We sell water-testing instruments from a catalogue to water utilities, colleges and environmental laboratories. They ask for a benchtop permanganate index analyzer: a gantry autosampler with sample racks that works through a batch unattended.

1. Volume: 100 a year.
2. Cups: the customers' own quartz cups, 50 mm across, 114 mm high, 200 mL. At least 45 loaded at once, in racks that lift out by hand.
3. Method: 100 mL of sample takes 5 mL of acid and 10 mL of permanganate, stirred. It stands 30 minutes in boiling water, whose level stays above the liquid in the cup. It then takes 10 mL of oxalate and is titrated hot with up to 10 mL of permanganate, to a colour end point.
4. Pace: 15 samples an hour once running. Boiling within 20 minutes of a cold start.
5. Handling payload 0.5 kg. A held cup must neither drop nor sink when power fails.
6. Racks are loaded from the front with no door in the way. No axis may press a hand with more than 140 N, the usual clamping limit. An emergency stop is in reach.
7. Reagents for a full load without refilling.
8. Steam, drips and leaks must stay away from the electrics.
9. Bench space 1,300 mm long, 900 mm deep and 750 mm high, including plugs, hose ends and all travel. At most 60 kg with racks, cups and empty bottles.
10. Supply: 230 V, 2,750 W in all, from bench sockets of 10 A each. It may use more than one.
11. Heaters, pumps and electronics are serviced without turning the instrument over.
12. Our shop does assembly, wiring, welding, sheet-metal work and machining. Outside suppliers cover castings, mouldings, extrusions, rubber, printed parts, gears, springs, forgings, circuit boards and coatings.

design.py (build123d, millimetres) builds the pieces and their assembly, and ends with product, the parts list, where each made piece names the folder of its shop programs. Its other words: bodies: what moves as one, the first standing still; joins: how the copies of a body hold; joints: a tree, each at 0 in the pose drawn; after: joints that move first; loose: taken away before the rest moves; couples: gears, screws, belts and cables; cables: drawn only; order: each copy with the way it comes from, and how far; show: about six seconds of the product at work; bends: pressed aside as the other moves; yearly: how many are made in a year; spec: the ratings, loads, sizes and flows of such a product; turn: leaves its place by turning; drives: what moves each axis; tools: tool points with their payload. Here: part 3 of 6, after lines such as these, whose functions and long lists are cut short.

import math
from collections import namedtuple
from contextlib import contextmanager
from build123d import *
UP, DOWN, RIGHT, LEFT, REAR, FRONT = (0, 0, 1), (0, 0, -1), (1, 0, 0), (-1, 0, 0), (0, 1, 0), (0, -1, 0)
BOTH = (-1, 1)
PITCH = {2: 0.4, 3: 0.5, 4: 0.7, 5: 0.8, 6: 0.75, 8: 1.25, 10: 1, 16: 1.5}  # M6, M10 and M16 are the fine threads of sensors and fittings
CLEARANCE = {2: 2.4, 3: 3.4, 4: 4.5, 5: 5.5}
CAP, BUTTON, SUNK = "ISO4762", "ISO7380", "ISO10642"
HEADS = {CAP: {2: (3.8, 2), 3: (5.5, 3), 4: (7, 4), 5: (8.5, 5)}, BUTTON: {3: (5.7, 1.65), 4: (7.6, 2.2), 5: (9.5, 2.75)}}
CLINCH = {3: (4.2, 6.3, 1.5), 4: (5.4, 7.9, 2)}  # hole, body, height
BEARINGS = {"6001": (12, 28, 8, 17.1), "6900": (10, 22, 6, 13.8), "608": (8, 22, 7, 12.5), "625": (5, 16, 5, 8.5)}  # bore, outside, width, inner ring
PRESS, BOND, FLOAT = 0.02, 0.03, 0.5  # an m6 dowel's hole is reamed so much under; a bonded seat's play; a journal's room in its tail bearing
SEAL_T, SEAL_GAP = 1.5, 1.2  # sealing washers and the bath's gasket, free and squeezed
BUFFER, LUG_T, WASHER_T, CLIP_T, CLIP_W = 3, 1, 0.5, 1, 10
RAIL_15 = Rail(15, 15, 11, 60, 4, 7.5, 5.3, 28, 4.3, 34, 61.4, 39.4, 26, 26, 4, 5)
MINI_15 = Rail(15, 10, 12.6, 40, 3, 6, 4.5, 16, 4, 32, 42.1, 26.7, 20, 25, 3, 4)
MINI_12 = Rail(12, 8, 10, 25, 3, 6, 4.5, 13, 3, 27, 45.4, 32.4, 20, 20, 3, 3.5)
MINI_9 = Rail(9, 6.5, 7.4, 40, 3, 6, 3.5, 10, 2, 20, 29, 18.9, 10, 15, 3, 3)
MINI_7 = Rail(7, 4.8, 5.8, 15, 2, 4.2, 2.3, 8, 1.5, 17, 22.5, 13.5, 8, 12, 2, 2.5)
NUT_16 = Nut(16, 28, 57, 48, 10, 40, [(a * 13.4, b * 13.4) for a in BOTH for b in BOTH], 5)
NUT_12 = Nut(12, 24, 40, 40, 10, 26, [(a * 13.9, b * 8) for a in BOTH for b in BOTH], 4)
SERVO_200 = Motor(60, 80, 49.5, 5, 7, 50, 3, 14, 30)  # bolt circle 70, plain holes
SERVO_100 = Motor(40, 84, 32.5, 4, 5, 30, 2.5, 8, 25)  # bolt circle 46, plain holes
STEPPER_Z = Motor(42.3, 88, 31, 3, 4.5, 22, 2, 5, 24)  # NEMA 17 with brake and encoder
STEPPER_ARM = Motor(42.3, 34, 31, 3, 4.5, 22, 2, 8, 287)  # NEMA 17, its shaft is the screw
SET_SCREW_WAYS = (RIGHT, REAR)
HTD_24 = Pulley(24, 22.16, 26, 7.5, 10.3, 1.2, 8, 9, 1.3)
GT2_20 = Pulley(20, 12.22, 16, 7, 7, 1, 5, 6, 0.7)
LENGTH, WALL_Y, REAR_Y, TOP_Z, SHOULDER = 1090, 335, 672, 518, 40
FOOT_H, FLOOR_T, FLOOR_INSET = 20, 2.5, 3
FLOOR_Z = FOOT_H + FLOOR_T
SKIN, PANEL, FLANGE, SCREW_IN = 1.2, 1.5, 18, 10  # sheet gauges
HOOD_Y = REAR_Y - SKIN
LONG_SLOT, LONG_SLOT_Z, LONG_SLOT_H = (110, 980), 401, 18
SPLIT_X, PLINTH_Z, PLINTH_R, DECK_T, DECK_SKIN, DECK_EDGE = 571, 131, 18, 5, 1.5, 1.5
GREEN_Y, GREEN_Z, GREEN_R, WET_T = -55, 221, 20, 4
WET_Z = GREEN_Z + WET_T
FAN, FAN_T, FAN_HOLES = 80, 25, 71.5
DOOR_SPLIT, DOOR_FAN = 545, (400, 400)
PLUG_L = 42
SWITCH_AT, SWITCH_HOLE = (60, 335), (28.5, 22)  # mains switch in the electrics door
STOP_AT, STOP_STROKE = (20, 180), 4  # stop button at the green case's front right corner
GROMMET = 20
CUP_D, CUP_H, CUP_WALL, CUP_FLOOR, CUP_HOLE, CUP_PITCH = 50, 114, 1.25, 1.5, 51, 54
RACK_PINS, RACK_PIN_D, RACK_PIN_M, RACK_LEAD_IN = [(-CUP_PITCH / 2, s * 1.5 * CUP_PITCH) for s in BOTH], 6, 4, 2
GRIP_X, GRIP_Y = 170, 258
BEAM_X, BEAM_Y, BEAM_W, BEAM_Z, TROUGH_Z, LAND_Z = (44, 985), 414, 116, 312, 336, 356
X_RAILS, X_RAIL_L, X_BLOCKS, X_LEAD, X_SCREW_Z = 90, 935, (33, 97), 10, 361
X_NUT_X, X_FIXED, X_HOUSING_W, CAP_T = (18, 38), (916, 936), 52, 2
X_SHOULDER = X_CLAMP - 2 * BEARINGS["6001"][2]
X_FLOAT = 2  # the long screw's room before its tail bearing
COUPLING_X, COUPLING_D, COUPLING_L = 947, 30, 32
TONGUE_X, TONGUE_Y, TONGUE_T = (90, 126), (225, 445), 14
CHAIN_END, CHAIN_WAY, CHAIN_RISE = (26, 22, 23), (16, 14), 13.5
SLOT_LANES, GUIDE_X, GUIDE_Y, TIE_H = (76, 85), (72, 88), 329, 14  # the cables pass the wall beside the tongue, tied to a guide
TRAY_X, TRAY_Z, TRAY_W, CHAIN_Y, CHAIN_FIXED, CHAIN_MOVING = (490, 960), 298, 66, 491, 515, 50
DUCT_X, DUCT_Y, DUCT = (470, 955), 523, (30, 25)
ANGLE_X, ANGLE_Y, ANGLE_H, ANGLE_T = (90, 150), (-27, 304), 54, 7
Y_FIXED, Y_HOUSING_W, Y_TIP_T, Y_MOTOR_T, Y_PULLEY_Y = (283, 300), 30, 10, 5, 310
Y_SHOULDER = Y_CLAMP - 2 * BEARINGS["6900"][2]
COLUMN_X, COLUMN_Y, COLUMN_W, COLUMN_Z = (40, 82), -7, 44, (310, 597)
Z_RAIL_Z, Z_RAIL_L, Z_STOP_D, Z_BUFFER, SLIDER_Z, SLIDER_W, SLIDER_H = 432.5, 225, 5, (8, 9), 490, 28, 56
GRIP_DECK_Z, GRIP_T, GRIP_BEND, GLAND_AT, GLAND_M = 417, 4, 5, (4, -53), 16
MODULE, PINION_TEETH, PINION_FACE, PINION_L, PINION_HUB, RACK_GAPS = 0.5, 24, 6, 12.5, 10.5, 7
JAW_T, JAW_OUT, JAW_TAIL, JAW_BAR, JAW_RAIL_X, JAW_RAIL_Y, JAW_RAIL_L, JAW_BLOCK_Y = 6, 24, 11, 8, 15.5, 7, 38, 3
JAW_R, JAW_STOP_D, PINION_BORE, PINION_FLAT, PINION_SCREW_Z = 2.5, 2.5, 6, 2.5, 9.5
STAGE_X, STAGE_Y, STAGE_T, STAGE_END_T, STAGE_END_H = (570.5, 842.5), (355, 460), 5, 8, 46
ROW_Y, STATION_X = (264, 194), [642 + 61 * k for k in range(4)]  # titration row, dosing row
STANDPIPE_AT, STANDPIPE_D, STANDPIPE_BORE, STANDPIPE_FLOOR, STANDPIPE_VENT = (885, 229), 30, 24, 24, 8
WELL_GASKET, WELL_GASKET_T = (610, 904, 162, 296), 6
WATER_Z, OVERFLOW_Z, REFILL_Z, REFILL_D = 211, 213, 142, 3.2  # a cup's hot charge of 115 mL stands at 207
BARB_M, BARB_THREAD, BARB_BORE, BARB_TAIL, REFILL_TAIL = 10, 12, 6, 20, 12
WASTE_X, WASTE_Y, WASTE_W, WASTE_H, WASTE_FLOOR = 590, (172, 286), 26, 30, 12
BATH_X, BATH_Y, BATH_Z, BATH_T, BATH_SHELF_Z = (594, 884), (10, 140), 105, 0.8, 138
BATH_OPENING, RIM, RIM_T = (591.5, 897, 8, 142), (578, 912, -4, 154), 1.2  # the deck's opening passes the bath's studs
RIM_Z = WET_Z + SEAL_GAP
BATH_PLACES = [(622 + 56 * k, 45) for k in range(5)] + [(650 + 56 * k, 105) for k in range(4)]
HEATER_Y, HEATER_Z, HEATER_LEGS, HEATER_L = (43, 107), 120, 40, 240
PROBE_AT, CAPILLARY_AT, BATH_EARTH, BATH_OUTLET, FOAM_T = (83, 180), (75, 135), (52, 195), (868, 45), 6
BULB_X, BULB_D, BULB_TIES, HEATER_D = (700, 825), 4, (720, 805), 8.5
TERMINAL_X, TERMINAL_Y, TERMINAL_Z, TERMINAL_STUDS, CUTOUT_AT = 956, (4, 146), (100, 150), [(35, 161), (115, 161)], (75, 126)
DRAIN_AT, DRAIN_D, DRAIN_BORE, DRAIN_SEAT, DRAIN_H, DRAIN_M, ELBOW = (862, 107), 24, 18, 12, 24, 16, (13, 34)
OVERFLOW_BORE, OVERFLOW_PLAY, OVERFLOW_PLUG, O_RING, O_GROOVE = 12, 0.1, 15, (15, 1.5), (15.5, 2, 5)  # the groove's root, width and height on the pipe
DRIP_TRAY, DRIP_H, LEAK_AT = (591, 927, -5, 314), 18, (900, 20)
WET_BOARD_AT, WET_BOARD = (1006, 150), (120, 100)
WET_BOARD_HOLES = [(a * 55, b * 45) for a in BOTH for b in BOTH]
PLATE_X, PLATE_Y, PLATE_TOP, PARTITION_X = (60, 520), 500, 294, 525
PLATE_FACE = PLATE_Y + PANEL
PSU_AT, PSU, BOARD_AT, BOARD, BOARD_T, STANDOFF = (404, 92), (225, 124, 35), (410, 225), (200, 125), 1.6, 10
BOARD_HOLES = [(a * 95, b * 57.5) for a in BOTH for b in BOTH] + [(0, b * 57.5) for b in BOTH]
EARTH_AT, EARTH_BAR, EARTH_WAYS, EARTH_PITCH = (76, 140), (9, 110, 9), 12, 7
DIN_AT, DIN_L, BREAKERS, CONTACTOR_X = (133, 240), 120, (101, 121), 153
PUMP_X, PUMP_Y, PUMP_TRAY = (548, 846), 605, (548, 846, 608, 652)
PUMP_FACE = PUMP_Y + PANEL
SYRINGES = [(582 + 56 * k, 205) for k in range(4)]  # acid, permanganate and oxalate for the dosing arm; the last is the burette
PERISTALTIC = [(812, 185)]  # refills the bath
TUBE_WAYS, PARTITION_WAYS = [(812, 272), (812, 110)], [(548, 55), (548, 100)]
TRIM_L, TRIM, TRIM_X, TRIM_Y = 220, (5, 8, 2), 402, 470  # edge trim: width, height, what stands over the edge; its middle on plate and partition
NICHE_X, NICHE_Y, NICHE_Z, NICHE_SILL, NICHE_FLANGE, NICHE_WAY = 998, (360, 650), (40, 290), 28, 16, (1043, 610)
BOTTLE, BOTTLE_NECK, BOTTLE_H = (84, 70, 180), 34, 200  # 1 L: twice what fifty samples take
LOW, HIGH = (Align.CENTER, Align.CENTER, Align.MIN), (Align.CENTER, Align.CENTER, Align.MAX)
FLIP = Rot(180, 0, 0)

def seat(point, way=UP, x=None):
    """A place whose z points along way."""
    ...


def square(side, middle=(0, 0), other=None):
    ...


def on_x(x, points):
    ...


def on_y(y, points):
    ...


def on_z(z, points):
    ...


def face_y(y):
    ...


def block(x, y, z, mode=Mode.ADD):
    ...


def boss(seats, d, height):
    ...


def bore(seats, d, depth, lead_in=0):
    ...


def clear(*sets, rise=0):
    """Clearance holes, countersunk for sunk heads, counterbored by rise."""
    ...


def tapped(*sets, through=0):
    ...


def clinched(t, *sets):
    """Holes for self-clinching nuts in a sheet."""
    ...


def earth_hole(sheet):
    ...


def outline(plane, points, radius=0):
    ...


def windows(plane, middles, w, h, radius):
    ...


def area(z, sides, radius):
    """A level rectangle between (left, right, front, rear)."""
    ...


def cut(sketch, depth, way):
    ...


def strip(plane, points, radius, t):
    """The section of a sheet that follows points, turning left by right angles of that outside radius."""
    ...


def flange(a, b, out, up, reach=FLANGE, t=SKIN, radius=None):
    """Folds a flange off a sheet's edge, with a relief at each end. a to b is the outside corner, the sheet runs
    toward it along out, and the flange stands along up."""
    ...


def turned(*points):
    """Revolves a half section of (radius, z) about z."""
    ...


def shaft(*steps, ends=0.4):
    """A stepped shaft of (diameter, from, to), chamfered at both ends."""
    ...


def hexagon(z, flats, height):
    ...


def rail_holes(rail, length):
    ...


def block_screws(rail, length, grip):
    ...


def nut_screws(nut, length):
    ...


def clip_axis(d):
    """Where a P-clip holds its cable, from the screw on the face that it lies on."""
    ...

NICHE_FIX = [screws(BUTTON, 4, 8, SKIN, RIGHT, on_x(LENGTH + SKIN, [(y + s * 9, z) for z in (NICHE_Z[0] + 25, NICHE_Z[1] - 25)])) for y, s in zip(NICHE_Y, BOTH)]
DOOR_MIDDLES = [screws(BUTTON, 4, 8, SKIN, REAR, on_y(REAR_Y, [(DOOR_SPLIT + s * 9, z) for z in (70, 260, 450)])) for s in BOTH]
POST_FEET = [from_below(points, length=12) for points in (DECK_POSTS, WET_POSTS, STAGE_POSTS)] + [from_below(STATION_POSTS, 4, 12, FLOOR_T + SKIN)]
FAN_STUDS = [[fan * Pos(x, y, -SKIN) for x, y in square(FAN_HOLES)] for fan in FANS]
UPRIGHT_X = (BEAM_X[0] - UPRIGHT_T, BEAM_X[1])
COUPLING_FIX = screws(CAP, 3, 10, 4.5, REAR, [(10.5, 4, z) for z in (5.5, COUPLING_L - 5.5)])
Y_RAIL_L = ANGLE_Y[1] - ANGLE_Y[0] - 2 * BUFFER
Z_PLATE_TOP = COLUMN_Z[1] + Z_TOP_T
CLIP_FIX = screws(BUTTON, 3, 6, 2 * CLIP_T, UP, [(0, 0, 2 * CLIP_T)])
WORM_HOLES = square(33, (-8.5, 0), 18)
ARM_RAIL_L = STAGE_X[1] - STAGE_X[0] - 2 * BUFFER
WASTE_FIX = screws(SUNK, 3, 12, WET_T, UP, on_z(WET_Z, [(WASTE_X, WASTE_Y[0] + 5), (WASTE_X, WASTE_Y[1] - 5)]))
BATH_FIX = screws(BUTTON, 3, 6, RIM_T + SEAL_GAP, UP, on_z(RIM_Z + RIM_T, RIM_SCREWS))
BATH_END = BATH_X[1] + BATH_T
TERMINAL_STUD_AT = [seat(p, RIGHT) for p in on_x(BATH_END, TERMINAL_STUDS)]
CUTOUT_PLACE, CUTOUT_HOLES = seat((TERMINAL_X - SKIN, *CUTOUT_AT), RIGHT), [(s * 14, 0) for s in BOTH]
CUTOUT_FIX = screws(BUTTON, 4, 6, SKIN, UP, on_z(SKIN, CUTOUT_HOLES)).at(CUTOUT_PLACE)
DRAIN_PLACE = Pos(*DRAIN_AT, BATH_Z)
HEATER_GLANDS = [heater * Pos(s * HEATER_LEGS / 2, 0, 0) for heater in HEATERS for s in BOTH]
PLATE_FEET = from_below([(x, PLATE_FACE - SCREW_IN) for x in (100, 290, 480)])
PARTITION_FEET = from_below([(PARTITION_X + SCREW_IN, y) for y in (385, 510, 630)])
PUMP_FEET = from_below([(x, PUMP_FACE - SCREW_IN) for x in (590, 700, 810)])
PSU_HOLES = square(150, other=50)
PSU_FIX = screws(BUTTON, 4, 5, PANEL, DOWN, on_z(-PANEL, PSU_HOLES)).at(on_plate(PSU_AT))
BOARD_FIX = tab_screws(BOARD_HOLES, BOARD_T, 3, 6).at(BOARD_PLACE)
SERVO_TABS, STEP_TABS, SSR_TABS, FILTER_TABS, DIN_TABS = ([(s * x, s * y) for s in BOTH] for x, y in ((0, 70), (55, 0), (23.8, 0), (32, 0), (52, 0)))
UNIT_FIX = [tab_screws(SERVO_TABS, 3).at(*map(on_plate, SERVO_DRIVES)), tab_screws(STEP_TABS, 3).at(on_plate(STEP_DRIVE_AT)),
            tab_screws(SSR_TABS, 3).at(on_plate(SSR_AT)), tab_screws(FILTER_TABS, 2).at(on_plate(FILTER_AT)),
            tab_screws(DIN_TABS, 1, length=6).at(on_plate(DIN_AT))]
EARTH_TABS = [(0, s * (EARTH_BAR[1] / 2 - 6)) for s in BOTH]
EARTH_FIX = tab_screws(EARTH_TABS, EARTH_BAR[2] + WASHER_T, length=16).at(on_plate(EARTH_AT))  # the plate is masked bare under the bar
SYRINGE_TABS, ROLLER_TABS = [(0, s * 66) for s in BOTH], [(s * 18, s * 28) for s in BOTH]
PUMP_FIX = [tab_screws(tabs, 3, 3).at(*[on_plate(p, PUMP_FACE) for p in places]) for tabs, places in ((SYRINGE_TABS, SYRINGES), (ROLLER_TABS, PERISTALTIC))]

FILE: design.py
def make_well_gasket():
    """Extra soft closed-cell sponge (ASTM D1056 2D1). Seals the wells' and the standpipe's rims to the deck, so that drips stay out of the case."""
    with BuildPart() as gasket:
        extrude(area(GREEN_Z, WELL_GASKET, 5), amount=WELL_GASKET_T, dir=DOWN)
        bore([Pos(x, y, GREEN_Z) for x in STATION_X for y in ROW_Y], CUP_HOLE + 1, WELL_GASKET_T)
        bore([Pos(*STANDPIPE_AT, GREEN_Z)], STANDPIPE_BORE, WELL_GASKET_T)
    return gasket.part


def make_waste_trough():
    middle, length = [(WASTE_X, sum(WASTE_Y) / 2)], WASTE_Y[1] - WASTE_Y[0]
    with BuildPart() as trough:
        extrude(windows(Plane.XY.offset(GREEN_Z), middle, WASTE_W, length, 3), amount=WASTE_H, dir=DOWN)
        cut(windows(Plane.XY.offset(GREEN_Z), middle, WASTE_W - 8, length - 22, 5.5), WASTE_H - WASTE_FLOOR, DOWN)
        bore([seat((*middle[0], GREEN_Z))], BARB_M, WASTE_H)
        tapped(WASTE_FIX)
    return trough.part


def make_bath():
    (x0, x1), (y0, y1) = BATH_X, BATH_Y
    with BuildPart() as bath:
        extrude(strip(Plane.YZ.offset(x0), [(y0, RIM_Z), (y0, BATH_Z), (y1, BATH_Z), (y1, RIM_Z)], 2 * BATH_T, BATH_T), amount=x1 - x0, dir=RIGHT)
        bore([seat((*BATH_OUTLET, BATH_Z), DOWN)], BARB_M + 0.2, BATH_T)
        bore([DRAIN_PLACE * FLIP], DRAIN_BORE + 2, BATH_T)
    return bath.part


def bath_end(side):
    block((BATH_X[side], BATH_X[side] + BOTH[side] * BATH_T), BATH_Y, (BATH_Z, RIM_Z))


def make_bath_plain_end():
    with BuildPart() as end:
        bath_end(0)
    return end.part


def make_bath_heater_end():
    with BuildPart() as end:
        bath_end(1)
        bore(HEATER_GLANDS, 14.2, BATH_T)
        bore([seat((BATH_X[1], *p), LEFT) for p in (PROBE_AT, CAPILLARY_AT)], 8.2, BATH_T)
    return end.part


def make_bath_rim():
    with BuildPart() as rim:
        extrude(area(RIM_Z, RIM, 5), amount=RIM_T, dir=UP)
        block(BATH_X, (BATH_Y[0] + BATH_T, BATH_Y[1] - BATH_T), (RIM_Z, RIM_Z + RIM_T), Mode.SUBTRACT)
        clear(BATH_FIX)
    return rim.part


def make_bath_gasket():
    with BuildPart() as gasket:
        extrude(area(WET_Z, RIM, 5), amount=SEAL_T, dir=UP)
        cut(area(WET_Z, BATH_OPENING, 2), SEAL_T, UP)
        clear(BATH_FIX)
    return gasket.part


def make_drain_socket():
    r, seat_z = DRAIN_BORE / 2, -DRAIN_SEAT
    with BuildPart() as socket:
        turned((DRAIN_M / 2, -DRAIN_H), (DRAIN_D / 2, -DRAIN_H), (DRAIN_D / 2, 0), (r + 1, 0), (r, -1), (r, seat_z), (DRAIN_M / 2, seat_z))
    return socket.part


def make_overflow_pipe():
    """A standing waste: its top is the weir for what the cups displace, and with it pulled out the bath drains."""
    r, (root, wide, at) = (DRAIN_BORE - OVERFLOW_PLAY) / 2, O_GROOVE
    with BuildPart() as pipe:
        shaft((2 * r, 0, at - wide / 2), (root, at - wide / 2, at + wide / 2), (2 * r, at + wide / 2, OVERFLOW_PLUG),
              (DRAIN_BORE, OVERFLOW_PLUG, OVERFLOW_Z - BATH_Z + DRAIN_SEAT), ends=0.3)
        bore([FLIP], OVERFLOW_BORE, OVERFLOW_Z)
    return pipe.part


def make_terminal_cover():
    """A roof and three sides over the heaters' terminals and the cut-out, bedded on the bath's end with silicone."""
    x0, x1, (y0, y1), (low, top), gap = BATH_END, TERMINAL_X, TERMINAL_Y, TERMINAL_Z, 3 * SKIN
    with BuildPart() as cover:
        block((x0, x1), (y0 + gap, y1 - gap), (top - SKIN, top))
        block((x0 + gap, x1 - gap), (y0, y1), (top - SKIN, top))
        flange((x0, y0 + gap, top - SKIN), (x0, y1 - gap, top - SKIN), LEFT, UP, 21)
        flange((x1, y0 + gap, top), (x1, y1 - gap, top), RIGHT, DOWN, top - low)
        for y, out in ((y0, FRONT), (y1, REAR)):
            flange((x0 + gap, y, top), (x1 - gap, y, top), out, DOWN, top - low)
        bore([stud * FLIP for stud in TERMINAL_STUD_AT], 6, SKIN)
        bore([CUTOUT_PLACE * FLIP], 9, SKIN)  # the reset button
        clear(CUTOUT_FIX)
    return cover.part


def make_bath_shelf():
    (x0, x1), y0, y1, z = BATH_X, BATH_Y[0] + 3, BATH_Y[1] - 3, BATH_Z + BATH_T
    with BuildPart() as shelf:
        extrude(strip(Plane.YZ.offset(x0 + 2), [(y1, z), (y1, BATH_SHELF_Z), (y0, BATH_SHELF_Z), (y0, z)], 2 * BATH_T, BATH_T), amount=x1 - x0 - 12, dir=RIGHT)
        cut(area(BATH_SHELF_Z, (DRAIN_AT[0] - 11, x1, PROBE_AT[0] - 6, DRAIN_AT[1] + 11), 4), BATH_T, DOWN)  # passes the probe and the overflow pipe
        bore([seat(p) for p in on_z(BATH_SHELF_Z, BATH_PLACES)], 36, BATH_T)
    return shelf.part


def make_bath_lid():
    with BuildPart() as lid:
        extrude(area(RIM_Z + RIM_T, RIM, 5), amount=BATH_T, dir=UP)
        bore([seat(p, DOWN) for p in on_z(RIM_Z + RIM_T, BATH_PLACES)], CUP_HOLE + 1, BATH_T)
        bore([s * FLIP for s in BATH_FIX.seats], 6.4, BATH_T)  # it lies flat over the screws' heads one way only
    return lid.part


def make_bath_insulation():
    with BuildPart() as pad:
        with BuildSketch():
            RectangleRounded(BATH_X[1] - BATH_X[0] - 6, 108, 3)
        extrude(amount=FOAM_T)
    return pad.part


def spill_tray(x0, x1, y0, y1):
    """Its corners are welded shut."""
    r = 2 * SKIN
    block((x0, x1), (y0 + r, y1 - r), (FLOOR_Z, FLOOR_Z + SKIN))
    block((x0 + r, x1 - r), (y0, y1), (FLOOR_Z, FLOOR_Z + SKIN))
    for x, out in ((x0, LEFT), (x1, RIGHT)):
        flange((x, y0 + r + SKIN, FLOOR_Z), (x, y1 - r - SKIN, FLOOR_Z), out, UP, DRIP_H)
    for y, out in ((y0, FRONT), (y1, REAR)):
        flange((x0 + r + SKIN, y, FLOOR_Z), (x1 - r - SKIN, y, FLOOR_Z), out, UP, DRIP_H)


def make_drip_tray():
    with BuildPart() as tray:
        spill_tray(*DRIP_TRAY)
        clear(POST_FEET[3])  # the station posts are bedded over these holes with silicone
    return tray.part


def bare_board(size, holes):
    with BuildPart() as board:
        with BuildSketch():
            Rectangle(*size)
            with Locations(*holes):
                Circle(1.6, mode=Mode.SUBTRACT)
        extrude(amount=BOARD_T)
    return board.part


def make_wet_board():
    return bare_board(WET_BOARD, WET_BOARD_HOLES)


# ================================================================ electrics and pumps
def standing_panel(x0, x1, y):
    """A panel that faces the rear, stiffened by flanges at its foot and sides."""
    block((x0, x1), (y - PANEL, y), (FLOOR_Z, PLATE_TOP))
    flange((x0 + 21, y, FLOOR_Z), (x1 - 21, y, FLOOR_Z), DOWN, FRONT, t=PANEL)
    for x, out in ((x0, LEFT), (x1, RIGHT)):
        flange((x, y, FLOOR_Z), (x, y, PLATE_TOP), out, FRONT, t=PANEL)


def make_electrical_plate():
    with BuildPart() as plate:
        standing_panel(*PLATE_X, PLATE_FACE)
        clear(PSU_FIX)
        clinched(PANEL, PLATE_FEET, EARTH_FIX, *UNIT_FIX)
        bore(BOARD_FIX.below(BOARD_T + STANDOFF - PANEL), CLINCH[3][0], PANEL)
    return plate.part


def make_partition():
    x, y0, post_y, top = PARTITION_X, WALL_Y + 22, HOOD_Y - 45, TOP_Z - 45
    with BuildPart() as partition:
        extrude(outline(Plane.YZ.offset(x), [(y0, FLOOR_Z), (HOOD_Y, FLOOR_Z), (HOOD_Y, top), (post_y, top), (post_y - 40, PLATE_TOP), (y0, PLATE_TOP)]), amount=SKIN, dir=RIGHT)
        flange((x, y0, FLOOR_Z), (x, HOOD_Y - 22, FLOOR_Z), DOWN, RIGHT)
        flange((x, HOOD_Y, FLOOR_Z + 22), (x, HOOD_Y, top), REAR, RIGHT, 2 * (DOOR_SPLIT - x))
        bore([seat(p, LEFT) for p in on_x(x, PARTITION_WAYS)], GROMMET, SKIN)
        earth_hole("Partition")
        clinched(SKIN, PARTITION_FEET, *DOOR_MIDDLES)
    return partition.part


def make_pump_panel():
    with BuildPart() as panel:
        standing_panel(*PUMP_X, PUMP_FACE)
        cut(windows(face_y(PUMP_Y), SYRINGES, 46, 120, 2), PANEL, REAR)
        cut(windows(face_y(PUMP_Y), PERISTALTIC, 43.5, 43.5, 2), PANEL, REAR)
        bore([seat(p, FRONT) for p in on_y(PUMP_Y, TUBE_WAYS)], GROMMET, PANEL)
        clinched(PANEL, PUMP_FEET, *PUMP_FIX)
    return panel.part


def make_pump_tray():
    with BuildPart() as tray:
        spill_tray(*PUMP_TRAY)
    return tray.part


def make_bottle_holder():
    """With its ends welded on it is a closed niche, whose sill holds a spill."""
    x0, (z0, z1) = NICHE_X, NICHE_Z
    with BuildPart() as holder:
        extrude(strip(face_y(NICHE_Y[0]), [(LENGTH, z1), (x0, z1), (x0, z0), (LENGTH, z0), (LENGTH, z0 + NICHE_SILL)], 2 * SKIN, SKIN), amount=NICHE_Y[1] - NICHE_Y[0], dir=REAR)
        bore([Pos(*NICHE_WAY, z1)], GROMMET, SKIN)
    return holder.part


def make_holder_end():
    y, (z0, z1) = NICHE_Y[0], NICHE_Z
    with BuildPart() as end:
        block((NICHE_X, LENGTH + SKIN), (y - SKIN, y), NICHE_Z)
        flange((LENGTH + SKIN, y, z0), (LENGTH + SKIN, y, z1), RIGHT, FRONT, NICHE_FLANGE)
        clear(NICHE_FIX[0])
    return end.part


def make_controller_board():
    return bare_board(BOARD, BOARD_HOLES)


# ================================================================ bought parts
ORIGIN = Location()


def make_screw(head, m, length):
    tip = [(0, -length), (0.39 * m, -length), (m / 2, 0.12 * m - length)]
    with BuildPart() as screw:
        if head == SUNK:
            top = 0
            turned(*tip, (m / 2, -0.62 * m), (1.12 * m, 0), (0, 0))
        else:
            d, top = HEADS[head][m]
            crown = [(d / 2, 0.9 * top), (0.45 * d, top)] if head == CAP else [(d / 2, 0.15 * top), (0.44 * d, 0.5 * top), (0.33 * d, 0.85 * top), (0.4 * m, top)]
            turned(*tip, (m / 2, 0), (d / 2, 0), *crown, (0, top))
        with BuildSketch(Plane.XY.offset(top)):
            RegularPolygon((0.4 if head == CAP else 0.31) * m, 6, major_radius=False)
        extrude(amount=-0.35 * m, mode=Mode.SUBTRACT)
    return screw.part


def make_hexagon_nut(m, flats, height, collar=0):
    with BuildPart() as nut:
        hexagon(0, flats, height)
        if collar:
            boss([Pos(0, 0, height)], flats - 0.4, collar)
        bore([Pos(0, 0, height + collar)], m, height + collar)
    return nut.part


def make_clinch_nut(m):
    hole, d, height = CLINCH[m]
    with BuildPart() as nut:
        turned((m / 2, -0.9), (hole / 2, -0.9), (hole / 2, 0), (d / 2, 0), (d / 2, height), (m / 2, height))
    return nut.part


def make_sleeve(outside, inside, length):
    with BuildPart() as sleeve:
        Cylinder(outside / 2, length, align=LOW)
        bore([Pos(0, 0, length)], inside, length)
    return sleeve.part


def make_pin(d, length):
    with BuildPart() as pin:
        shaft((d, 0, length), ends=min(d / 10, 0.4))
    return pin.part


def make_inner_ring(size):
    d, _, width, ring = BEARINGS[size]
    return make_sleeve(ring, d, width)


def make_outer_ring(size):
    _, d, width, ring = BEARINGS[size]
    with BuildPart() as outer:
        r, seal = d / 2, ring / 2 + 0.1
        turned((seal, 0.3), (r - 2.2, 0.3), (r - 2.2, 0), (r - 0.3, 0), (r, 0.3), (r, width - 0.3), (r - 0.3, width), (r - 2.2, width), (r - 2.2, width - 0.3), (seal, width - 0.3))
    return outer.part


def make_foot():
    with BuildPart() as foot:
        turned((0, -FOOT_H), (16.8, -FOOT_H), (20, -2), (20, 0), (4, 0), (4, 14), (3.4, 15), (0, 15))
    return foot.part


def make_buffer():
    with BuildPart() as pad:
        Cone(4.2, 5, BUFFER, align=HIGH)
    return pad.part


def make_band(size, t, width):
    with BuildPart() as band:
        with BuildSketch(Plane.XZ):
            RectangleRounded(size[0] + 2 * t, size[1] + 2 * t, t)
            Rectangle(*size, mode=Mode.SUBTRACT)
        extrude(amount=width / 2, both=True)
    return band.part


def make_slot_brush():  # keeps the bath's steam from the X stage; its bristles part round the tongue and the cables
    y, low, top = WALL_Y + SKIN, LONG_SLOT_Z - LONG_SLOT_H / 2, LONG_SLOT_Z + LONG_SLOT_H / 2
    with BuildPart() as brush:
        block(LONG_SLOT, (y, y + 3), (top + 8, top + 20))
        block(LONG_SLOT, (y + 1, y + 2), (low, top + 8))
        block((GRIP_X + GUIDE_X[0] - 1, GRIP_X + TONGUE_X[1] + 1), (y, y + 3), (low, top - 1), Mode.SUBTRACT)
    return brush.part


def make_steel_tie():
    """Pulled tight round an element and the bulb that lies on it."""
    with BuildPart() as tie:
        for t, mode in ((0.3, Mode.ADD), (0, Mode.SUBTRACT)):
            big, small, rise = HEATER_D / 2 + t, BULB_D / 2 + t, (HEATER_D + BULB_D) / 2
            lean = math.asin((big - small) / rise)
            across, up = math.cos(lean), math.sin(lean)
            with BuildSketch(Plane.XZ):
                Circle(big)
                with Locations((0, rise)):
                    Circle(small)
                Polygon((big * across, big * up), (small * across, rise + small * up), (-small * across, rise + small * up), (-big * across, big * up), align=None)
            extrude(amount=2.3, both=True, mode=mode)
    return tie.part


def make_grommet():
    with BuildPart() as ring:
        boss([Pos(0, 0, -2), Pos(0, 0, PANEL)], GROMMET + 5, 2)
        fillet(ring.edges().filter_by(GeomType.CIRCLE), 0.8)
        boss([ORIGIN], GROMMET, PANEL)
        bore([Pos(0, 0, PANEL + 2)], GROMMET - 5, PANEL + 4)
    return ring.part


def rail_section(rail, play):
    w, n, h = rail.width / 2 + play, rail.waist / 2 + play, rail.height
    half = [(w, -play), (w, h * 0.45), (n, h * 0.58), (n, h * 0.68), (w, h * 0.8), (w, h * 0.95 + play), (w - h * 0.05, h + play)]
    return outline(Plane.YZ, half + [(-y, z) for y, z in reversed(half)])


def make_rail(rail, length):
    with BuildPart() as bar:
        extrude(rail_section(rail, 0), amount=length / 2, both=True)
        with Locations(*on_z(rail.height, rail_holes(rail, length))):
            CounterBoreHole(CLEARANCE[rail.m] / 2, rail.head / 2, rail.sink)
    return bar.part


def make_rail_block(rail):
    with BuildPart() as runner:
        with Locations((0, 0, rail.gap)):
            Box(rail.steel, rail.wide, rail.top - rail.gap, align=LOW)
            Box(rail.long, rail.wide * 0.97, (rail.top - rail.gap) * 0.95, align=LOW)  # end caps with their wipers
        extrude(rail_section(rail, 0.05), amount=rail.long / 2, both=True, mode=Mode.SUBTRACT)
        bore(block_screws(rail, 0, 0).seats, rail.thread, rail.deep)
    return runner.part


def make_stepped_shaft(*steps):
    with BuildPart() as screw:
        shaft(*steps)
    return screw.part


def make_flanged_nut(nut):
    with BuildPart() as body:
        Cylinder(nut.flange / 2, nut.thick, align=HIGH)
        Box(nut.flange, nut.flats, nut.thick, align=HIGH, mode=Mode.INTERSECT)
        shaft((nut.body, -1, nut.length - nut.thick))
        bore([Pos(0, 0, nut.length)], nut.screw + 0.1, 2 * nut.length)
        clear(nut_screws(nut, 0))
    return body.part


def make_lock_nut(m, nose, d):
    with BuildPart() as nut:
        turned((m / 2, 0), (nose / 2, 0), (nose / 2, CAP_T + 0.5), (d / 2, CAP_T + 0.5), (d / 2, 8), (m / 2, 8))
        with Locations((0, 0, 8)):
            with PolarLocations(d / 2, 4):
                Box(3, 3, 5.5, align=HIGH, mode=Mode.SUBTRACT)
    return nut.part


def make_coupling():
    r, hub = COUPLING_D / 2, 13
    with BuildPart() as coupling:
        turned((5, 0), (r, 0), (r, hub), (r - 3, hub), (r - 3, COUPLING_L - hub), (r, COUPLING_L - hub), (r, COUPLING_L), (7, COUPLING_L), (7, 15), (5, 15))
        for z in (0, COUPLING_L - hub + 2):  # the slits of its two clamps
            block((0, r), (-0.5, 0.5), (z, z + hub - 2), Mode.SUBTRACT)
        clear(COUPLING_FIX, rise=r)
        tapped(COUPLING_FIX, through=r)
    return coupling.part


def make_motor(motor, flanged=False):
    """A square motor; a flanged one has plain holes and relieved corners, the others are tapped."""
    s = motor.side / 2
    with BuildPart() as case:
        with BuildSketch():
            Rectangle(motor.side, motor.side)
            chamfer(vertices(), 2.5)
        extrude(amount=-(motor.deep if flanged else 7))
        with BuildSketch():
            Rectangle(motor.side - 0.6, motor.side - 0.6)
            chamfer(vertices(), 0.32 * motor.side if flanged else 4)
        extrude(amount=-motor.length)
        if motor.length > 50:  # the seam of the encoder's cover
            block((-s, s), (-s, s), (20 - motor.length, 21 - motor.length), Mode.SUBTRACT)
            boss([Pos(0, 0, 20 - motor.length)], motor.side - 4, 1)
        boss([ORIGIN], motor.pilot - 0.04, motor.boss)
        bore([Pos(0, 0, motor.boss)], motor.shaft + 0.1, motor.boss + 28)
        bore([Pos(x, y, 0) for x, y in square(motor.holes)], CLEARANCE[motor.m] if flanged else motor.m, motor.deep)
    return case.part


def make_motor_shaft(motor):
    return make_stepped_shaft((motor.shaft, -27.9, motor.out))


def make_pulley(pulley):
    r, top = pulley.outside / 2, pulley.hub + 2 * pulley.rim + pulley.face
    with BuildPart() as wheel:
        Cylinder(8, pulley.hub, align=LOW)
        boss([Pos(0, 0, pulley.hub), Pos(0, 0, top - pulley.rim)], pulley.flange, pulley.rim)
        with BuildSketch(Plane.XY.offset(pulley.hub + pulley.rim)):
            Circle(r)
            with PolarLocations(r - 0.1, pulley.teeth):
                Circle(2 * r / pulley.teeth, mode=Mode.SUBTRACT)
        extrude(amount=pulley.face)
        bore([Pos(0, 0, top)], pulley.bore, top)
        bore([seat((8 * x, 8 * y, pulley.hub / 2), (x, y, 0)) for x, y, _ in SET_SCREW_WAYS], 3, 8 - pulley.bore / 4)
    return wheel.part


def make_set_screw(length):
    with BuildPart() as screw:
        turned((0, -length), (1, -length), (1.5, 0.5 - length), (1.5, 0), (0, 0))
        with BuildSketch():
            RegularPolygon(0.75, 6, major_radius=False)
        extrude(amount=-1.5, mode=Mode.SUBTRACT)
    return screw.part


def make_belt(pulley, centres):
    with BuildPart() as belt:
        with BuildSketch(Plane.XY.offset(pulley.hub + pulley.rim + pulley.face / 2)):
            with Locations((centres / 2, 0)):
                SlotCenterToCenter(centres, pulley.outside + 2 * pulley.back)
                SlotCenterToCenter(centres, pulley.outside, mode=Mode.SUBTRACT)
        extrude(amount=pulley.belt / 2, both=True)
    return belt.part


def make_worm_gear_motor():
    with BuildPart() as gearbox:
        extrude(windows(Plane.XY, [(-8.5, 0)], 46, 32, 3), amount=25, dir=DOWN)
        boss([seat((-31.5, 0, -12.5), LEFT)], 24.4, 31)
        boss([seat((-31.5, 0, -12.5), LEFT)], 22, 36.5)  # encoder
        boss([ORIGIN], 10, 0.8)
        bore([Pos(0, 0, 1)], 6.1, 26)
        bore([Pos(x, y, 0) for x, y in WORM_HOLES], 3, 5)
    return gearbox.part


def make_worm_output_shaft():
    with BuildPart() as output:
        shaft((PINION_BORE, -25, 14))
        block((PINION_FLAT, 4), (-3, 3), (3, 14), Mode.SUBTRACT)
    return output.part


def make_stirrer_motor():
    with BuildPart() as motor:
        Cylinder(12.2, 12.3, align=HIGH)
        boss([ORIGIN], 6, 1.2)
        block((-2, 2), (-12, -6), (-15, -12), Mode.ADD)
        bore([Pos(0, 0, 1.2)], 2.05, 11.2)
        bore([Pos(s * 8.5, 0, 0) for s in BOTH], 2, 3)
    return motor.part


def make_gland():
    with BuildPart() as gland:
        turned((6.2, -6), (GLAND_M / 2, -6), (GLAND_M / 2, 0), (10.5, 0), (10.5, 4), (9, 4), (9, 9), (6.2, 9))
    return gland.part


def make_socket_box(size, way=None):
    """A small housing with two tapped holes in its base."""
    with BuildPart() as box:
        Box(*size, align=LOW)
        chamfer(box.edges().group_by(Axis.Z)[-1], 1)
        bore([seat((s * 8, 0, 0), DOWN) for s in BOTH], 3, 5.5)
        if way:
            cut(windows(Plane.YZ.offset(size[0] / 2), [(0, CHAIN_RISE)], *way, 2), size[0], LEFT)
    return box.part

def make_fan():
    with BuildPart() as fan:
        for z in (0, FAN_T - 4):
            extrude(windows(Plane.XY.offset(z), [(0, 0)], FAN, FAN, 4), amount=4, dir=UP)
        Cylinder(FAN / 2 - 0.5, FAN_T, align=LOW)
        boss([Pos(x, y, 0) for x, y in square(FAN_HOLES)], 8, FAN_T)  # ribs round the screws
        bore([Pos(0, 0, FAN_T)], 76.4, FAN_T)
        boss([Pos(0, 0, 2)], 35, FAN_T - 2)
        with Locations((0, 0, FAN_T)):
            Box(78, 3, 2, align=HIGH)
            Box(3, 78, 2, align=HIGH)
        with Locations((0, 0, 11)):
            with PolarLocations(26.5, 7):
                Box(20, 17, 1, rotation=(50, 0, 0))
        bore([Pos(x, y, FAN_T) for x, y in square(FAN_HOLES)], 4.3, FAN_T)
    return fan.part


def make_mains_inlet():
    with BuildPart() as inlet:
        extrude(outline(Plane.XY, [(-25, -5), (-15.5, -18), (15.5, -18), (25, -5), (25, 5), (15.5, 18), (-15.5, 18), (-25, 5)], 3), amount=3, dir=UP)
        extrude(windows(Plane.XY, [(0, 0)], 27.2, 31.7, 2), amount=24, dir=DOWN)
        block((-12, 12), (-3, 13), (-14, 3), Mode.SUBTRACT)
        for x, y in ((-7, 3), (0, 9), (7, 3)):
            block((x - 0.4, x + 0.4), (y - 3, y + 3), (-32, -24))
        bore([Pos(s * 20, 0, 3) for s in BOTH], 3.4, 3)
    return inlet.part


def make_mains_plug():
    with BuildPart() as plug:
        block((-12, 12), (-3, 13), (-14, 3))
        loft([windows(Plane.XY.offset(z), [(0, 4)], w, h, 4) for z, w, h in ((3, 26, 21), (25, 24, 18), (33, 13, 13), (PLUG_L, 10, 10))], ruled=True)
    return plug.part


def make_link_socket():
    with BuildPart() as socket:
        turned((0, -12), (8, -12), (8, 0), (9.5, 0), (9.5, 2.5), (8, 2.5), (8, 8), (6.5, 8), (6.5, 1), (0, 1))
    return socket.part


def make_link_plug():
    with BuildPart() as plug:
        turned((0, 1), (6.5, 1), (6.5, 8), (9.5, 8), (9.5, 17), (7, 19), (6, 32), (4, PLUG_L), (0, PLUG_L))
    return plug.part


def make_stop_button():
    with BuildPart() as button:
        turned((0, -42), (9.5, -42), (9.5, -14), (11, -14), (11, 0), (14.7, 0), (14.7, 11), (9.05, 11), (9.05, 0), (0, 0))
    return button.part


def make_stop_head():
    with BuildPart() as head:
        turned((0, STOP_STROKE), (9, STOP_STROKE), (9, 20), (20, 20), (20, 30), (13, 36), (0, 37))
    return head.part


def make_mains_switch():
    (w, h), rim = SWITCH_HOLE, 2.2
    with BuildPart() as housing:
        extrude(windows(Plane.XY, [(0, 0)], 31, 25, 1), amount=rim, dir=UP)
        Box(w - 0.3, h - 0.3, 17, align=HIGH)
        for s in BOTH:  # snap wedges
            extrude(outline(Plane.XZ, [(s * x, z) for x, z in ((w / 2 - 0.2, -0.8), (w / 2 + 0.55, -3.4), (w / 2 - 0.2, -11))]), amount=4.8, both=True)
        block((-13.1, 13.1), (-10.15, 10.15), (-5.6, rim), Mode.SUBTRACT)
        with Locations(*[(x, s * 5.5, -17) for x in (0, 10) for s in BOTH]):
            Box(0.8, 6.3, 9, align=HIGH)
    return housing.part


def make_rocker():
    with BuildPart() as rocker:
        extrude(outline(Plane.XZ, [(0, 1.4), (-12.5, 3.2), (-12.5, -2), (12.5, -2), (12.5, 3.2)]), amount=10.1, both=True)
    return rocker.part


def make_cup():
    r = CUP_D / 2
    with BuildPart() as cup:
        turned((0, 0), (r - 1.5, 0), (r, 1.5), (r, CUP_H), (r - CUP_WALL, CUP_H), (r - CUP_WALL, 2.5), (r - 2.5, CUP_FLOOR), (0, CUP_FLOOR))
    return cup.part


def make_stir_bar():
    with BuildPart() as bar:
        with BuildSketch(Plane.YZ):
            with Locations((0, 3)):
                RegularPolygon(3, 8, major_radius=False, rotation=22.5)
        extrude(amount=10, both=True)
    return bar.part


def make_bottle():
    long, wide, high = BOTTLE
    with BuildPart() as bottle:
        extrude(windows(Plane.XY, [(0, 0)], long, wide, 8), amount=high, dir=UP)
        boss([Pos(0, 0, high)], BOTTLE_NECK, BOTTLE_H - high)
        cut(windows(Plane.XY.offset(1), [(0, 0)], long - 2, wide - 2, 7), high - 2, UP)
        bore([Pos(0, 0, BOTTLE_H)], BOTTLE_NECK - 5, BOTTLE_H - high + 1)
    return bottle.part


def make_suction_lance():
    r, top = BOTTLE_NECK / 2, BOTTLE_H
    with BuildPart() as lance:
        turned((0, 4), (4, 4), (4, 14), (10, 14), (10, 30), (4, 30), (4, top), (r + 0.1, top), (r + 0.1, top - 12), (r + 2, top - 12), (r + 2, top + 3), (5, top + 3), (5, top + 8), (0, top + 8))
    return lance.part


def make_bath_heater():
    with BuildPart() as heater:
        with BuildLine(Plane.XZ) as hairpin:
            FilletPolyline((-HEATER_LEGS / 2, -24), (-HEATER_LEGS / 2, HEATER_L), (HEATER_LEGS / 2, HEATER_L), (HEATER_LEGS / 2, -24), radius=HEATER_LEGS / 2 - 1)
        with BuildSketch(Plane.XY.offset(-24)):
            with Locations((-HEATER_LEGS / 2, 0)):
                Circle(HEATER_D / 2)
        sweep(path=hairpin.line)
        boss([Pos(s * HEATER_LEGS / 2, 0, 0) for s in BOTH], 20, 5)  # collars
        boss([Pos(s * HEATER_LEGS / 2, 0, -15) for s in BOTH], 14, 15)
    return heater.part


def make_hose_barb(m, thread, bore_d, tail):
    r = bore_d / 2
    with BuildPart() as barb:
        turned((r, thread), (m / 2, thread), (m / 2, 0), (0.8 * m, 0), (0.8 * m, -4), (1.3 * r, -4), (1.3 * r, 6 - tail), (1.5 * r, 6 - tail), (1.2 * r, -tail), (r, -tail))
    return barb.part


def make_hose_elbow():
    drop, reach = ELBOW
    with BuildPart() as elbow:
        Box(18, 18, drop + 9, align=HIGH)
        boss([ORIGIN], DRAIN_M, 10)
        boss([seat((0, 0, -drop), REAR)], 10.5, reach)
        bore([Pos(0, 0, 10)], 10, drop + 15)
        bore([seat((0, reach, -drop), REAR)], 8, reach)
    return elbow.part


def make_o_ring():
    with BuildPart() as ring:
        Torus(sum(O_RING) / 2, O_RING[1] / 2)
    return ring.part


def make_thermal_cutout():
    with BuildPart() as body:
        Box(44, 36, 30, align=HIGH)
        boss([ORIGIN], 7, 8)  # reset button
        bore([Pos(x, y, 0) for x, y in CUTOUT_HOLES], 4, 6)
    return body.part


def make_capillary_gland():
    with BuildPart() as gland:
        shaft((14, -8, 0), (8, 0, 9))
        bore([Pos(0, 0, 9)], 1.5, 17)
    return gland.part


def make_cable_clip(d):
    _, y, z = clip_axis(d)
    with BuildPart() as clip:
        block((-CLIP_W / 2, CLIP_W / 2), (-4, y), (0, 2 * CLIP_T))
        boss([seat((-CLIP_W / 2, y, z), RIGHT)], d + 2 * CLIP_T, CLIP_W)
        bore([seat((CLIP_W / 2, y, z), RIGHT)], d, CLIP_W)
        clear(CLIP_FIX)
    return clip.part


def make_cable_duct():
    with BuildPart() as duct:
        with BuildSketch(Plane.YZ.offset(DUCT_X[0])):
            with Locations((DUCT_Y, TRAY_Z + PANEL + DUCT[1] / 2)):
                RectangleRounded(*DUCT, 1)
                Rectangle(DUCT[0] - 2.4, DUCT[1] - 2.4, mode=Mode.SUBTRACT)
        extrude(amount=DUCT_X[1] - DUCT_X[0])
    return duct.part


def make_edge_trim():
    wide, high, over = TRIM
    with BuildPart() as trim:
        extrude(windows(Plane.YZ, [(0, over - high / 2)], wide, high, 2), amount=TRIM_L / 2, both=True)
        Box(TRIM_L, 1, high, align=HIGH, mode=Mode.SUBTRACT)
    return trim.part


def make_rack_pin():
    r, stud = RACK_PIN_D / 2, RACK_PIN_M / 2
    with BuildPart() as pin:
        turned((0, 0), (stud - 0.4, 0), (stud, 0.4), (stud, DECK_T), (r, DECK_T), (r, 9.5), (1, 13), (0, 13))
        with BuildSketch():
            RegularPolygon(1, 6, major_radius=False)
        extrude(amount=2, mode=Mode.SUBTRACT)
    return pin.part


def make_lamp():
    with BuildPart() as lamp:
        turned((0, 0), (2.9, 0), (2.9, 1), (2.5, 1), (2.5, 3), (1.7, 4.1), (0, 4.4))
        block((-1.5, 1.5), (-0.25, 0.25), (-4, 0))
    return lamp.part


def make_level_sensor():
    with BuildPart() as sensor:
        block((8, 25), (-10, 10), (-12, 7))
        boss([Pos(0, 0, -6)], STANDPIPE_D + 2, 4)  # its strap
        bore([Pos(0, 0, 12)], STANDPIPE_D - 0.06, 24)
    return sensor.part


def tabbed_unit(size, base, t, tabs, hole):
    block((-base[0] / 2, base[0] / 2), (-base[1] / 2, base[1] / 2), (0, t))
    block((-size[0] / 2, size[0] / 2), (-size[1] / 2, size[1] / 2), (0, size[2]))
    bore([Pos(x, y, t) for x, y in tabs], hole, t)


def make_power_supply():
    with BuildPart() as supply:
        Box(*PSU, align=LOW)
        block((90, PSU[0] / 2), (-45, 45), (16, PSU[2]), Mode.SUBTRACT)  # terminals
        cut(windows(Plane.XY.offset(PSU[2]), [(-85 + 10 * k, 0) for k in range(10)], 4, 80, 2), 1, DOWN)
        bore([seat((x, y, 0), DOWN) for x, y in PSU_HOLES], 4, 4)
    return supply.part


def make_servo_drive():
    with BuildPart() as drive:
        tabbed_unit((40, 128, 110), (40, 150), 3, SERVO_TABS, 4.5)
        block((-16, -4), (-55, 10), (110, 120))  # power and motor terminals
        block((5, 15), (-50, 45), (110, 116))  # pulse and encoder sockets
    return drive.part


def make_step_drive():
    with BuildPart() as drive:
        tabbed_unit((100, 75, 34), (118, 75), 3, STEP_TABS, 4.5)
        block((-45, 45), (24, 37.5), (22, 34), Mode.SUBTRACT)
    return drive.part


def make_solid_state_relay():
    with BuildPart() as relay:
        tabbed_unit((38, 45, 23), (58, 45), 3, SSR_TABS, 4.5)
    return relay.part


def make_mains_filter():
    with BuildPart() as can:
        tabbed_unit((52, 45, 29), (74, 20), 2, FILTER_TABS, 4.5)
    return can.part


def make_top_hat_rail():  # EN 60715, 35 x 7.5
    half = [(13.5, 0), (13.5, 6.5), (17.5, 6.5), (17.5, 7.5), (12.5, 7.5), (12.5, 1)]
    with BuildPart() as rail:
        extrude(outline(Plane.YZ, half + [(-y, z) for y, z in reversed(half)]), amount=DIN_L / 2, both=True)
        bore([Pos(x, y, 1) for x, y in DIN_TABS], 4.5, 1)
    return rail.part


def make_rail_module(width):  # clips on a top-hat rail
    half = [(18.5, 3), (42, 3), (42, 52), (22, 52), (22, 72)]
    clip = [(17.5, 7.5), (17.5, 6.5), (17, 6.5), (17, 5.5)]
    side = clip + half
    with BuildPart() as module:
        extrude(outline(Plane.YZ, side + [(-y, z) for y, z in reversed(side)]), amount=width / 2, both=True)
        block((-5, 5), (-4, 6), (72, 78))
    return module.part


def make_earth_lug():
    with BuildPart() as lug:
        Cylinder(4.5, LUG_T, align=LOW)
        block((-2, 2), (0, 15), (0, LUG_T))
        block((-2.5, 2.5), (8, 15), (0, 4))
        bore([Pos(0, 0, LUG_T)], 4.3, LUG_T)
    return lug.part


def earth_ways():
    return [(k - (EARTH_WAYS - 1) / 2) * EARTH_PITCH for k in range(EARTH_WAYS)]


def make_earth_bar():
    wide, _, high = EARTH_BAR
    with BuildPart() as bar:
        Box(*EARTH_BAR, align=LOW)
        boss([Pos(0, y, high) for y in earth_ways()], 5.5, 3)  # a clamping screw for each lead
        bore([seat((-wide / 2, y, high / 2), LEFT) for y in earth_ways()], 4.5, wide)
        bore([Pos(x, y, high) for x, y in EARTH_TABS], CLEARANCE[4], high)
    return bar.part


def make_toothed_washer():
    with BuildPart() as washer:
        with BuildSketch():
            Circle(4)
            Circle(2.15, mode=Mode.SUBTRACT)
            with PolarLocations(4, 8):
                Rectangle(1.8, 1.2, mode=Mode.SUBTRACT)
        extrude(amount=WASHER_T)
    return washer.part


def make_syringe_pump():
    with BuildPart() as pump:
        block((-25, 25), (-71, 71), (0, 3))
        block((-22, 22), (-59, 59), (-85, 0))
        boss([Pos(0, 38, 3)], 32, 24)  # four-way valve
        boss([seat((0, -40, 16), REAR)], 16, 66)  # glass syringe
        block((-8, 8), (-54, -40), (3, 24))  # plunger arm
        bore([Pos(x, y, 3) for x, y in SYRINGE_TABS], 3.4, 3)
    return pump.part


def make_peristaltic_pump():
    with BuildPart() as pump:
        block((-25, 25), (-33, 33), (0, 3))
        block((-21.2, 21.2), (-21.2, 21.2), (-48, 0))  # stepper with its driver
        boss([Pos(0, 0, 3)], 44, 18)
        block((-14, 14), (0, 22), (3, 21))
        bore([Pos(0, 0, 21)], 34, 1.5)  # the rotor's face
        bore([Pos(x, y, 3) for x, y in ROLLER_TABS], 3.4, 3)
    return pump.part


# ================================================================ the list of pieces
PIECES = {}
SHEET, PLATE, PROFILE, STAINLESS = "aluminium 5052-H32", "aluminium 6061-T6", "aluminium 6063-T6", "stainless steel 316"
WHITE, GREEN, GREY, BLACK, BRIGHT = "#e4e5e2 paint", "#4aa806 paint", "dark grey paint", "black anodised", "anodised aluminium"
RUSTLESS = {"material": STAINLESS, "finish": "stainless steel"}


def made(material, finish, *names):
    for name in names:
        PIECES[name] = {"folder": name.lower().replace(" ", "_"), "material": material, "finish": finish}


def bought(name, what, material, finish, grams, *threads, **more):
    PIECES[name] = {"bought": what, "material": material, "finish": finish, "grams": grams, **({"threads": list(threads)} if threads else {}), **more}


def thread(male, d, pitch, z0, z1, at=(0, 0)):
    return {"male": male, "d": d, "pitch": pitch, "from": [*at, z0], "to": [*at, z1]}


def tappings(points, m, z0, z1):
    return [thread(False, m, PITCH[m], z0, z1, p) for p in points]


made(SHEET, WHITE, "Hood", "Wall", "Electrics door", "Pump door", "Canopy fascia", "Canopy liner", "Canopy cap", "Plinth", "Y cover", "Y belt guard", "Z cover",
     "Gripper cover", "Bottle holder", "Holder end")
made(SHEET, GREEN, "Green case", "Service hatch")
made(SHEET, "black paint", "Floor", "Wet deck", "Drip tray", "Pump tray")
made(SHEET, BRIGHT, "Chain tray", "Chain plate", "Head shelf", "Gripper frame", "Partition", "Pump panel")
made(SHEET, "aluminium", "Electrical plate")  # bare, so that the earth bar and every unit on it are bonded
made(SHEET, GREY, "Connector panel")
made(PLATE, BRIGHT, "Rack deck", "Deck post", "Tall post", "Station post", "Z top plate", "Titration arm", "Stirrer hub")
made(PLATE, BLACK, "Left upright", "Right upright", "Gantry brace", "Sensor plate", "X bearing block", "X nut bracket", "X carriage", "Tongue", "Y bearing block",
     "Y tip plate", "Y motor plate", "Y carriage", "Z foot plate", "Z slider", "Stage shelf", "Stage motor plate", "Stage tail plate", "Arm carriage", "Titration well")
made("aluminium 7075-T6", BLACK, "Dosing arm")
made(PROFILE, BLACK, "X beam", "Y arm")
made(PROFILE, BRIGHT, "Z column")
made("PP", "#f4f2ee plastic", "Rack base", "Rack shelf", "Rack wall", "Dosing well", "Waste trough", "Standpipe")
made(STAINLESS, "stainless steel", "Bath", "Bath plain end", "Bath heater end", "Bath rim", "Drain socket", "Bath shelf", "Bath lid")
made("stainless steel 304", "stainless steel", "X bearing cap", "Y bearing cap", "Y nut plate", "Terminal cover")
made("stainless steel 303", "stainless steel", "Pinion")
PIECES["Pinion"]["threads"] = [{"male": False, "d": 3, "pitch": PITCH[3], "from": [0, PINION_HUB / 2, PINION_SCREW_Z], "to": [0, PINION_FLAT, PINION_SCREW_Z]}]
made("brass C360", "brass", "Jaw")
made("PA12", "#85868a plastic", "Z cap")
made("PTFE", "white plastic", "Tip block", "Overflow pipe")
made("phenolic laminate", "#6b4a2b plastic", "Station plate")
made("silicone", "#b5533c rubber", "Bath insulation", "Well gasket")  # both are sponge
made("silicone", "black rubber", "Bath gasket")
made("FR4", "green", "Controller board", "Wet board")

for name, rail, length, rail_grams, block_grams in (("X", RAIL_15, X_RAIL_L, 1357, 180), ("Y", MINI_15, Y_RAIL_L, 345, 59), ("Z", MINI_12, Z_RAIL_L, 146, 54),
                                                    ("Arm", MINI_9, ARM_RAIL_L, 101, 16), ("Jaw", MINI_7, JAW_RAIL_L, 8, 10)):
    steamed = name in ("Y", "Z", "Jaw")  # these work over the bath
    what = f"profile rail and carriage {'' if rail is RAIL_15 else 'miniature '}{rail.width}, {length:g} long{', stainless' * steamed}"
    steel = "stainless steel 440C" if steamed else "bearing steel"
    bought(f"{name} rail", what, steel, "ground steel", rail_grams)
    bought(f"{name} block", what, steel, "ground steel", block_grams, *tappings(square(rail.along, other=rail.across), rail.thread, rail.top, rail.top - rail.deep))

X_SCREW = [(10, UPRIGHT_X[0] - 2, BEAM_X[0] + X_FLOAT), (16, BEAM_X[0] + X_FLOAT, X_SHOULDER), (12, X_SHOULDER, X_FIXED[1] + 10), (10, X_FIXED[1] + 10, COUPLING_X + 14)]
Y_SCREW = [(8, ANGLE_Y[0] - 9, ANGLE_Y[0] + FLOAT), (12, ANGLE_Y[0] + FLOAT, Y_SHOULDER), (10, Y_SHOULDER, Y_FIXED[1] + 9), (8, Y_FIXED[1] + 9, Y_PULLEY_Y + 19)]
Z_SCREW = [(5, COLUMN_Z[0] - 5, COLUMN_Z[0]), (8, COLUMN_Z[0], COLUMN_Z[1] - FLOAT / 2), (5, COLUMN_Z[1] - FLOAT / 2, Z_PLATE_TOP + 16)]
ARM_THREAD = STAGE_X[1] + STAGE_END_T - STAGE_X[0] - FLOAT
ARM_SCREW = [(STEPPER_ARM.shaft, -27.9, ARM_THREAD), (5, ARM_THREAD, STEPPER_ARM.out)]
for name, what, steps, fixed, nut, grams, nut_grams in (("X", "ball screw and nut 16 x 10, thread 874 long", X_SCREW, X_FIXED, NUT_16, 1310, 241),
                                                        ("Y", "ball screw and nut 12 x 10, thread 315 long, black chromed against rust", Y_SCREW, Y_FIXED, NUT_12, 280, 125)):
    bought(f"{name} screw", what, "bearing steel", "bright steel", grams, thread(True, steps[2][0], 1, fixed[1], steps[2][2]))
    bought(f"{name} nut", what, "bearing steel", "grey steel", nut_grams)
    bought(f"{name} lock nut", f"self-locking bearing nut M{steps[2][0]} x 1", "steel", "blackened steel", 8, thread(False, steps[2][0], 1, 0, 8))
bought("Z screw", "lead screw Tr8 x 4 with anti-backlash acetal nut", "stainless steel 304", "rolled steel", 98)
bought("Z nut", "lead screw Tr8 x 4 with anti-backlash acetal nut", "acetal (POM)", "black plastic", 3)
bought("Coupling", "clamping disc coupling 30 x 32, bores 10 and 14, 4 N m", "aluminium", "aluminium", 46,
       *[{"male": False, "d": 3, "pitch": 0.5, "from": [s.position.X, -0.5, s.position.Z], "to": [s.position.X, -9, s.position.Z]} for s in COUPLING_FIX.seats])
for name, what, motor, grams, shaft_grams in (("X motor", "AC servo motor 60 mm, 230 V 200 W, 0.64 N m, with 17-bit encoder", SERVO_200, 756, 64),
                                              ("Y motor", "AC servo motor 40 mm, 230 V 100 W, 0.32 N m, with 17-bit encoder", SERVO_100, 449, 21),
                                              ("Z motor", "closed-loop NEMA stepper motor 17, 24 V 1.7 A, 0.42 N m, with encoder and power-off brake", STEPPER_Z, 442, 8)):
    bought(name, what, "aluminium and steel", "black paint", grams, *(tappings(square(motor.holes), motor.m, 0, -motor.deep) if motor is STEPPER_Z else []))
    bought(f"{name} shaft", what, "steel", "bright steel", shaft_grams)
ARM_DRIVE = "lead screw stepper motor 17 x 34, 24 V 1 A, 0.26 N m, Tr8 x 8, 287 long with a 5 mm journal"
bought("Arm motor", ARM_DRIVE, "aluminium and steel", "black paint", 214, *tappings(square(STEPPER_ARM.holes), 3, 0, -STEPPER_ARM.deep))
bought("Arm screw", ARM_DRIVE, "stainless steel 304", "rolled steel", 95)
bought("Arm nut", ARM_DRIVE, "brass", "brass", 14)
GRIP_DRIVE = "self-locking worm gear motor with Hall encoder and a 6 mm D shaft, 24 V 0.3 A, 60 rpm, 0.28 N m"
bought("Gripper motor", GRIP_DRIVE, "zinc and steel", "grey steel", 158, *tappings(WORM_HOLES, 3, 0, -5))
bought("Gripper motor shaft", GRIP_DRIVE, "steel", "bright steel", 9)
STIRRER_DRIVE = "small brushed DC motor 300 with knurled shaft, 6 V 0.1 A, 1 mN m"
bought("Stirrer motor", STIRRER_DRIVE, "steel", "zinc steel", 21, *tappings([(s * 8.5, 0) for s in BOTH], 2, 0, -3))
bought("Stirrer shaft", STIRRER_DRIVE, "steel", "bright steel", 0.5)
for name, pulley, form, grams in (("Y", HTD_24, "HTD 3M", 16), ("Z", GT2_20, "GT2", 6)):
    bought(f"{name} pulley", f"timing pulley {form}, {pulley.teeth} teeth, {pulley.belt} mm belt, bore {pulley.bore}", "aluminium 6061", "aluminium", grams,
           *[{"male": False, "d": 3, "pitch": 0.5, "from": [x * pulley.bore / 2, y * pulley.bore / 2, pulley.hub / 2], "to": [8 * x, 8 * y, pulley.hub / 2]}
             for x, y, _ in SET_SCREW_WAYS])
bought("Y belt", "timing belt HTD 3M, 9 wide, endless, 216 long", "rubber", "black rubber", 5, flexible=True)
bought("Z belt", "timing belt GT2, 6 wide, endless, 140 long", "rubber", "black rubber", 1, flexible=True)
bought("Proximity sensor", "all-metal inductive proximity sensor M6 x 0.75, 24 V, 2 mm range on steel and aluminium", "stainless steel", "stainless steel", 4, thread(True, 6, 0.75, 0, -20))
bought("Finger sleeve", "silicone tube 3.6 x 6, 22 long, stretched on its finger", "silicone", "#d8d8d4 rubber", 0.4)
bought("Stop sleeve", "silicone tube 4.6 x 8, 9 long, stretched on its pin", "silicone", "#d8d8d4 rubber", 0.4)
bought("Conduit gland", "conduit fitting M16 x 1.5", "PA6", "grey plastic", 2.2, thread(True, GLAND_M, 1.5, -1, -6))
bought("Thin nut M16", "lock nut M16 x 1.5", "brass", "nickel", 2.8, thread(False, 16, 1.5, 0, 3))
bought("Thin nut M14", "lock nut M14 x 1.5", "brass", "brass", 4, thread(False, 14, 1.5, 0, 4))
bought("Thin nut M22", "lock nut M22 x 1.5", "PA6", "black plastic", 3, thread(False, 22, 1.5, 0, 5))
bought("Junction box", "plug-in distribution box, 40 poles, 24 V 6 A", "PA6", "black plastic", 35, *tappings([(s * 8, 0) for s in BOTH], 3, 0, 5.5))
bought("Chain end", "end bracket of a cable chain 14 x 16", "PA6", "black plastic", 8, *tappings([(s * 8, 0) for s in BOTH], 3, 0, 5.5))
bought("Foot", "rubber foot with stud 40 x 20, M8 x 15", "rubber", "black rubber", 45, thread(True, 8, 1.25, 0, 15))
bought("Grommet", "rubber grommet for a 20 mm hole, 20 x 15, 1.5 mm panel", "rubber", "black rubber", 1.9, flexible=True)
bought("Slot brush", "self-adhesive strip brush, bristles 26, 870 long", "nylon", "black plastic", 45, flexible=True)
bought("Fan", "axial fan 80 x 80 x 25, 24 V 2 W", "PBT", "black plastic", 74)
bought("Mains inlet", "IEC appliance inlet C14, 230 V 10 A, with fuse", "PA6", "black plastic", 18)
bought("Mains plug", "IEC cord plug C13, 230 V 10 A", "PVC", "black plastic", 25)
bought("Link socket", "GX16 panel socket, 4 pins", "zinc", "nickel", 12, thread(True, 16, 1.5, -1, -12))
bought("Link plug", "GX16 cable plug, 4 pins", "zinc", "black plastic", 16)
STOP, SWITCH = "emergency stop button 22 mm, twist release, 2 NC, 24 V 6 A", "double-pole snap-in mains switch with rocker, 230 V 16 A, for a 28.5 x 22 opening"
bought("Stop button", STOP, "PA6", "black plastic", 45, thread(True, 22, 1.5, 0, -14))
bought("Stop head", STOP, "PA6", "red plastic", 10)
bought("Mains switch", SWITCH, "pa66", "black plastic", 10.9)
bought("Rocker", SWITCH, "pa66", "black plastic", 3.6)
bought("Cup", "quartz sample cup 50 x 114, 200 mL", "glass", "clear", 54, prop=True)
bought("Stir bar", "octagonal PTFE stir bar 6 x 20", "PTFE", "white plastic", 2)
bought("Reagent bottle", "oblong reagent bottle 1 L, 84 x 70 x 200", "HDPE", "#8a5a1e plastic", 65)
bought("Suction lance", "suction lance with bottle cap and float switch, 24 V 0.1 A, open when empty", "PVDF", "white plastic", 25)
bought("Bath heater", "tubular heating element 230 V 1000 W, water, U 40 x 240, M14, with thermal fuse", "stainless steel 316", "stainless steel", 175,
       *[thread(True, 14, 1.5, 0, -15, (s * HEATER_LEGS / 2, 0)) for s in BOTH])
bought("Bath probe", "NTC 10k temperature probe M8", "stainless steel 316", "stainless steel", 14, thread(True, 8, 1.25, 0, 8))
CUTOUT = "double-pole capillary thermal cut-out, hand reset, 130 C, 230 V 16 A, bulb 4 x 125, gland M8"
bought("Thermal cut-out", CUTOUT, "steel and ceramic", "zinc steel", 60, *tappings(CUTOUT_HOLES, 4, 0, -6))
bought("Cut-out bulb", CUTOUT, "stainless steel 316", "stainless steel", 6)
bought("Capillary gland", CUTOUT, "stainless steel 316", "stainless steel", 9, thread(True, 8, 1.25, 0, 9))
bought("Steel tie", "stainless cable tie 4.6 x 100", "stainless steel 316", "stainless steel", 0.5, flexible=True)
bought("Hose barb", "hose barb M10 x 1, bore 6, for 7 mm hose", "PVDF", "white plastic", 3.5, thread(True, BARB_M, 1, 0, BARB_THREAD))
bought("Tube barb", "tube barb M5 for 2 mm tube, with thread sealant", "PVDF", "white plastic", 0.5, thread(True, 5, 0.8, 0, 6))
bought("Hose elbow", "hose elbow M16 x 1.5 for 10 mm hose, with thread sealant", "PVDF", "white plastic", 11, thread(True, DRAIN_M, 1.5, 0, 10))
bought("Thin nut M10", "lock nut M10 x 1", STAINLESS, "stainless steel", 6, thread(False, BARB_M, 1, 0, 5))
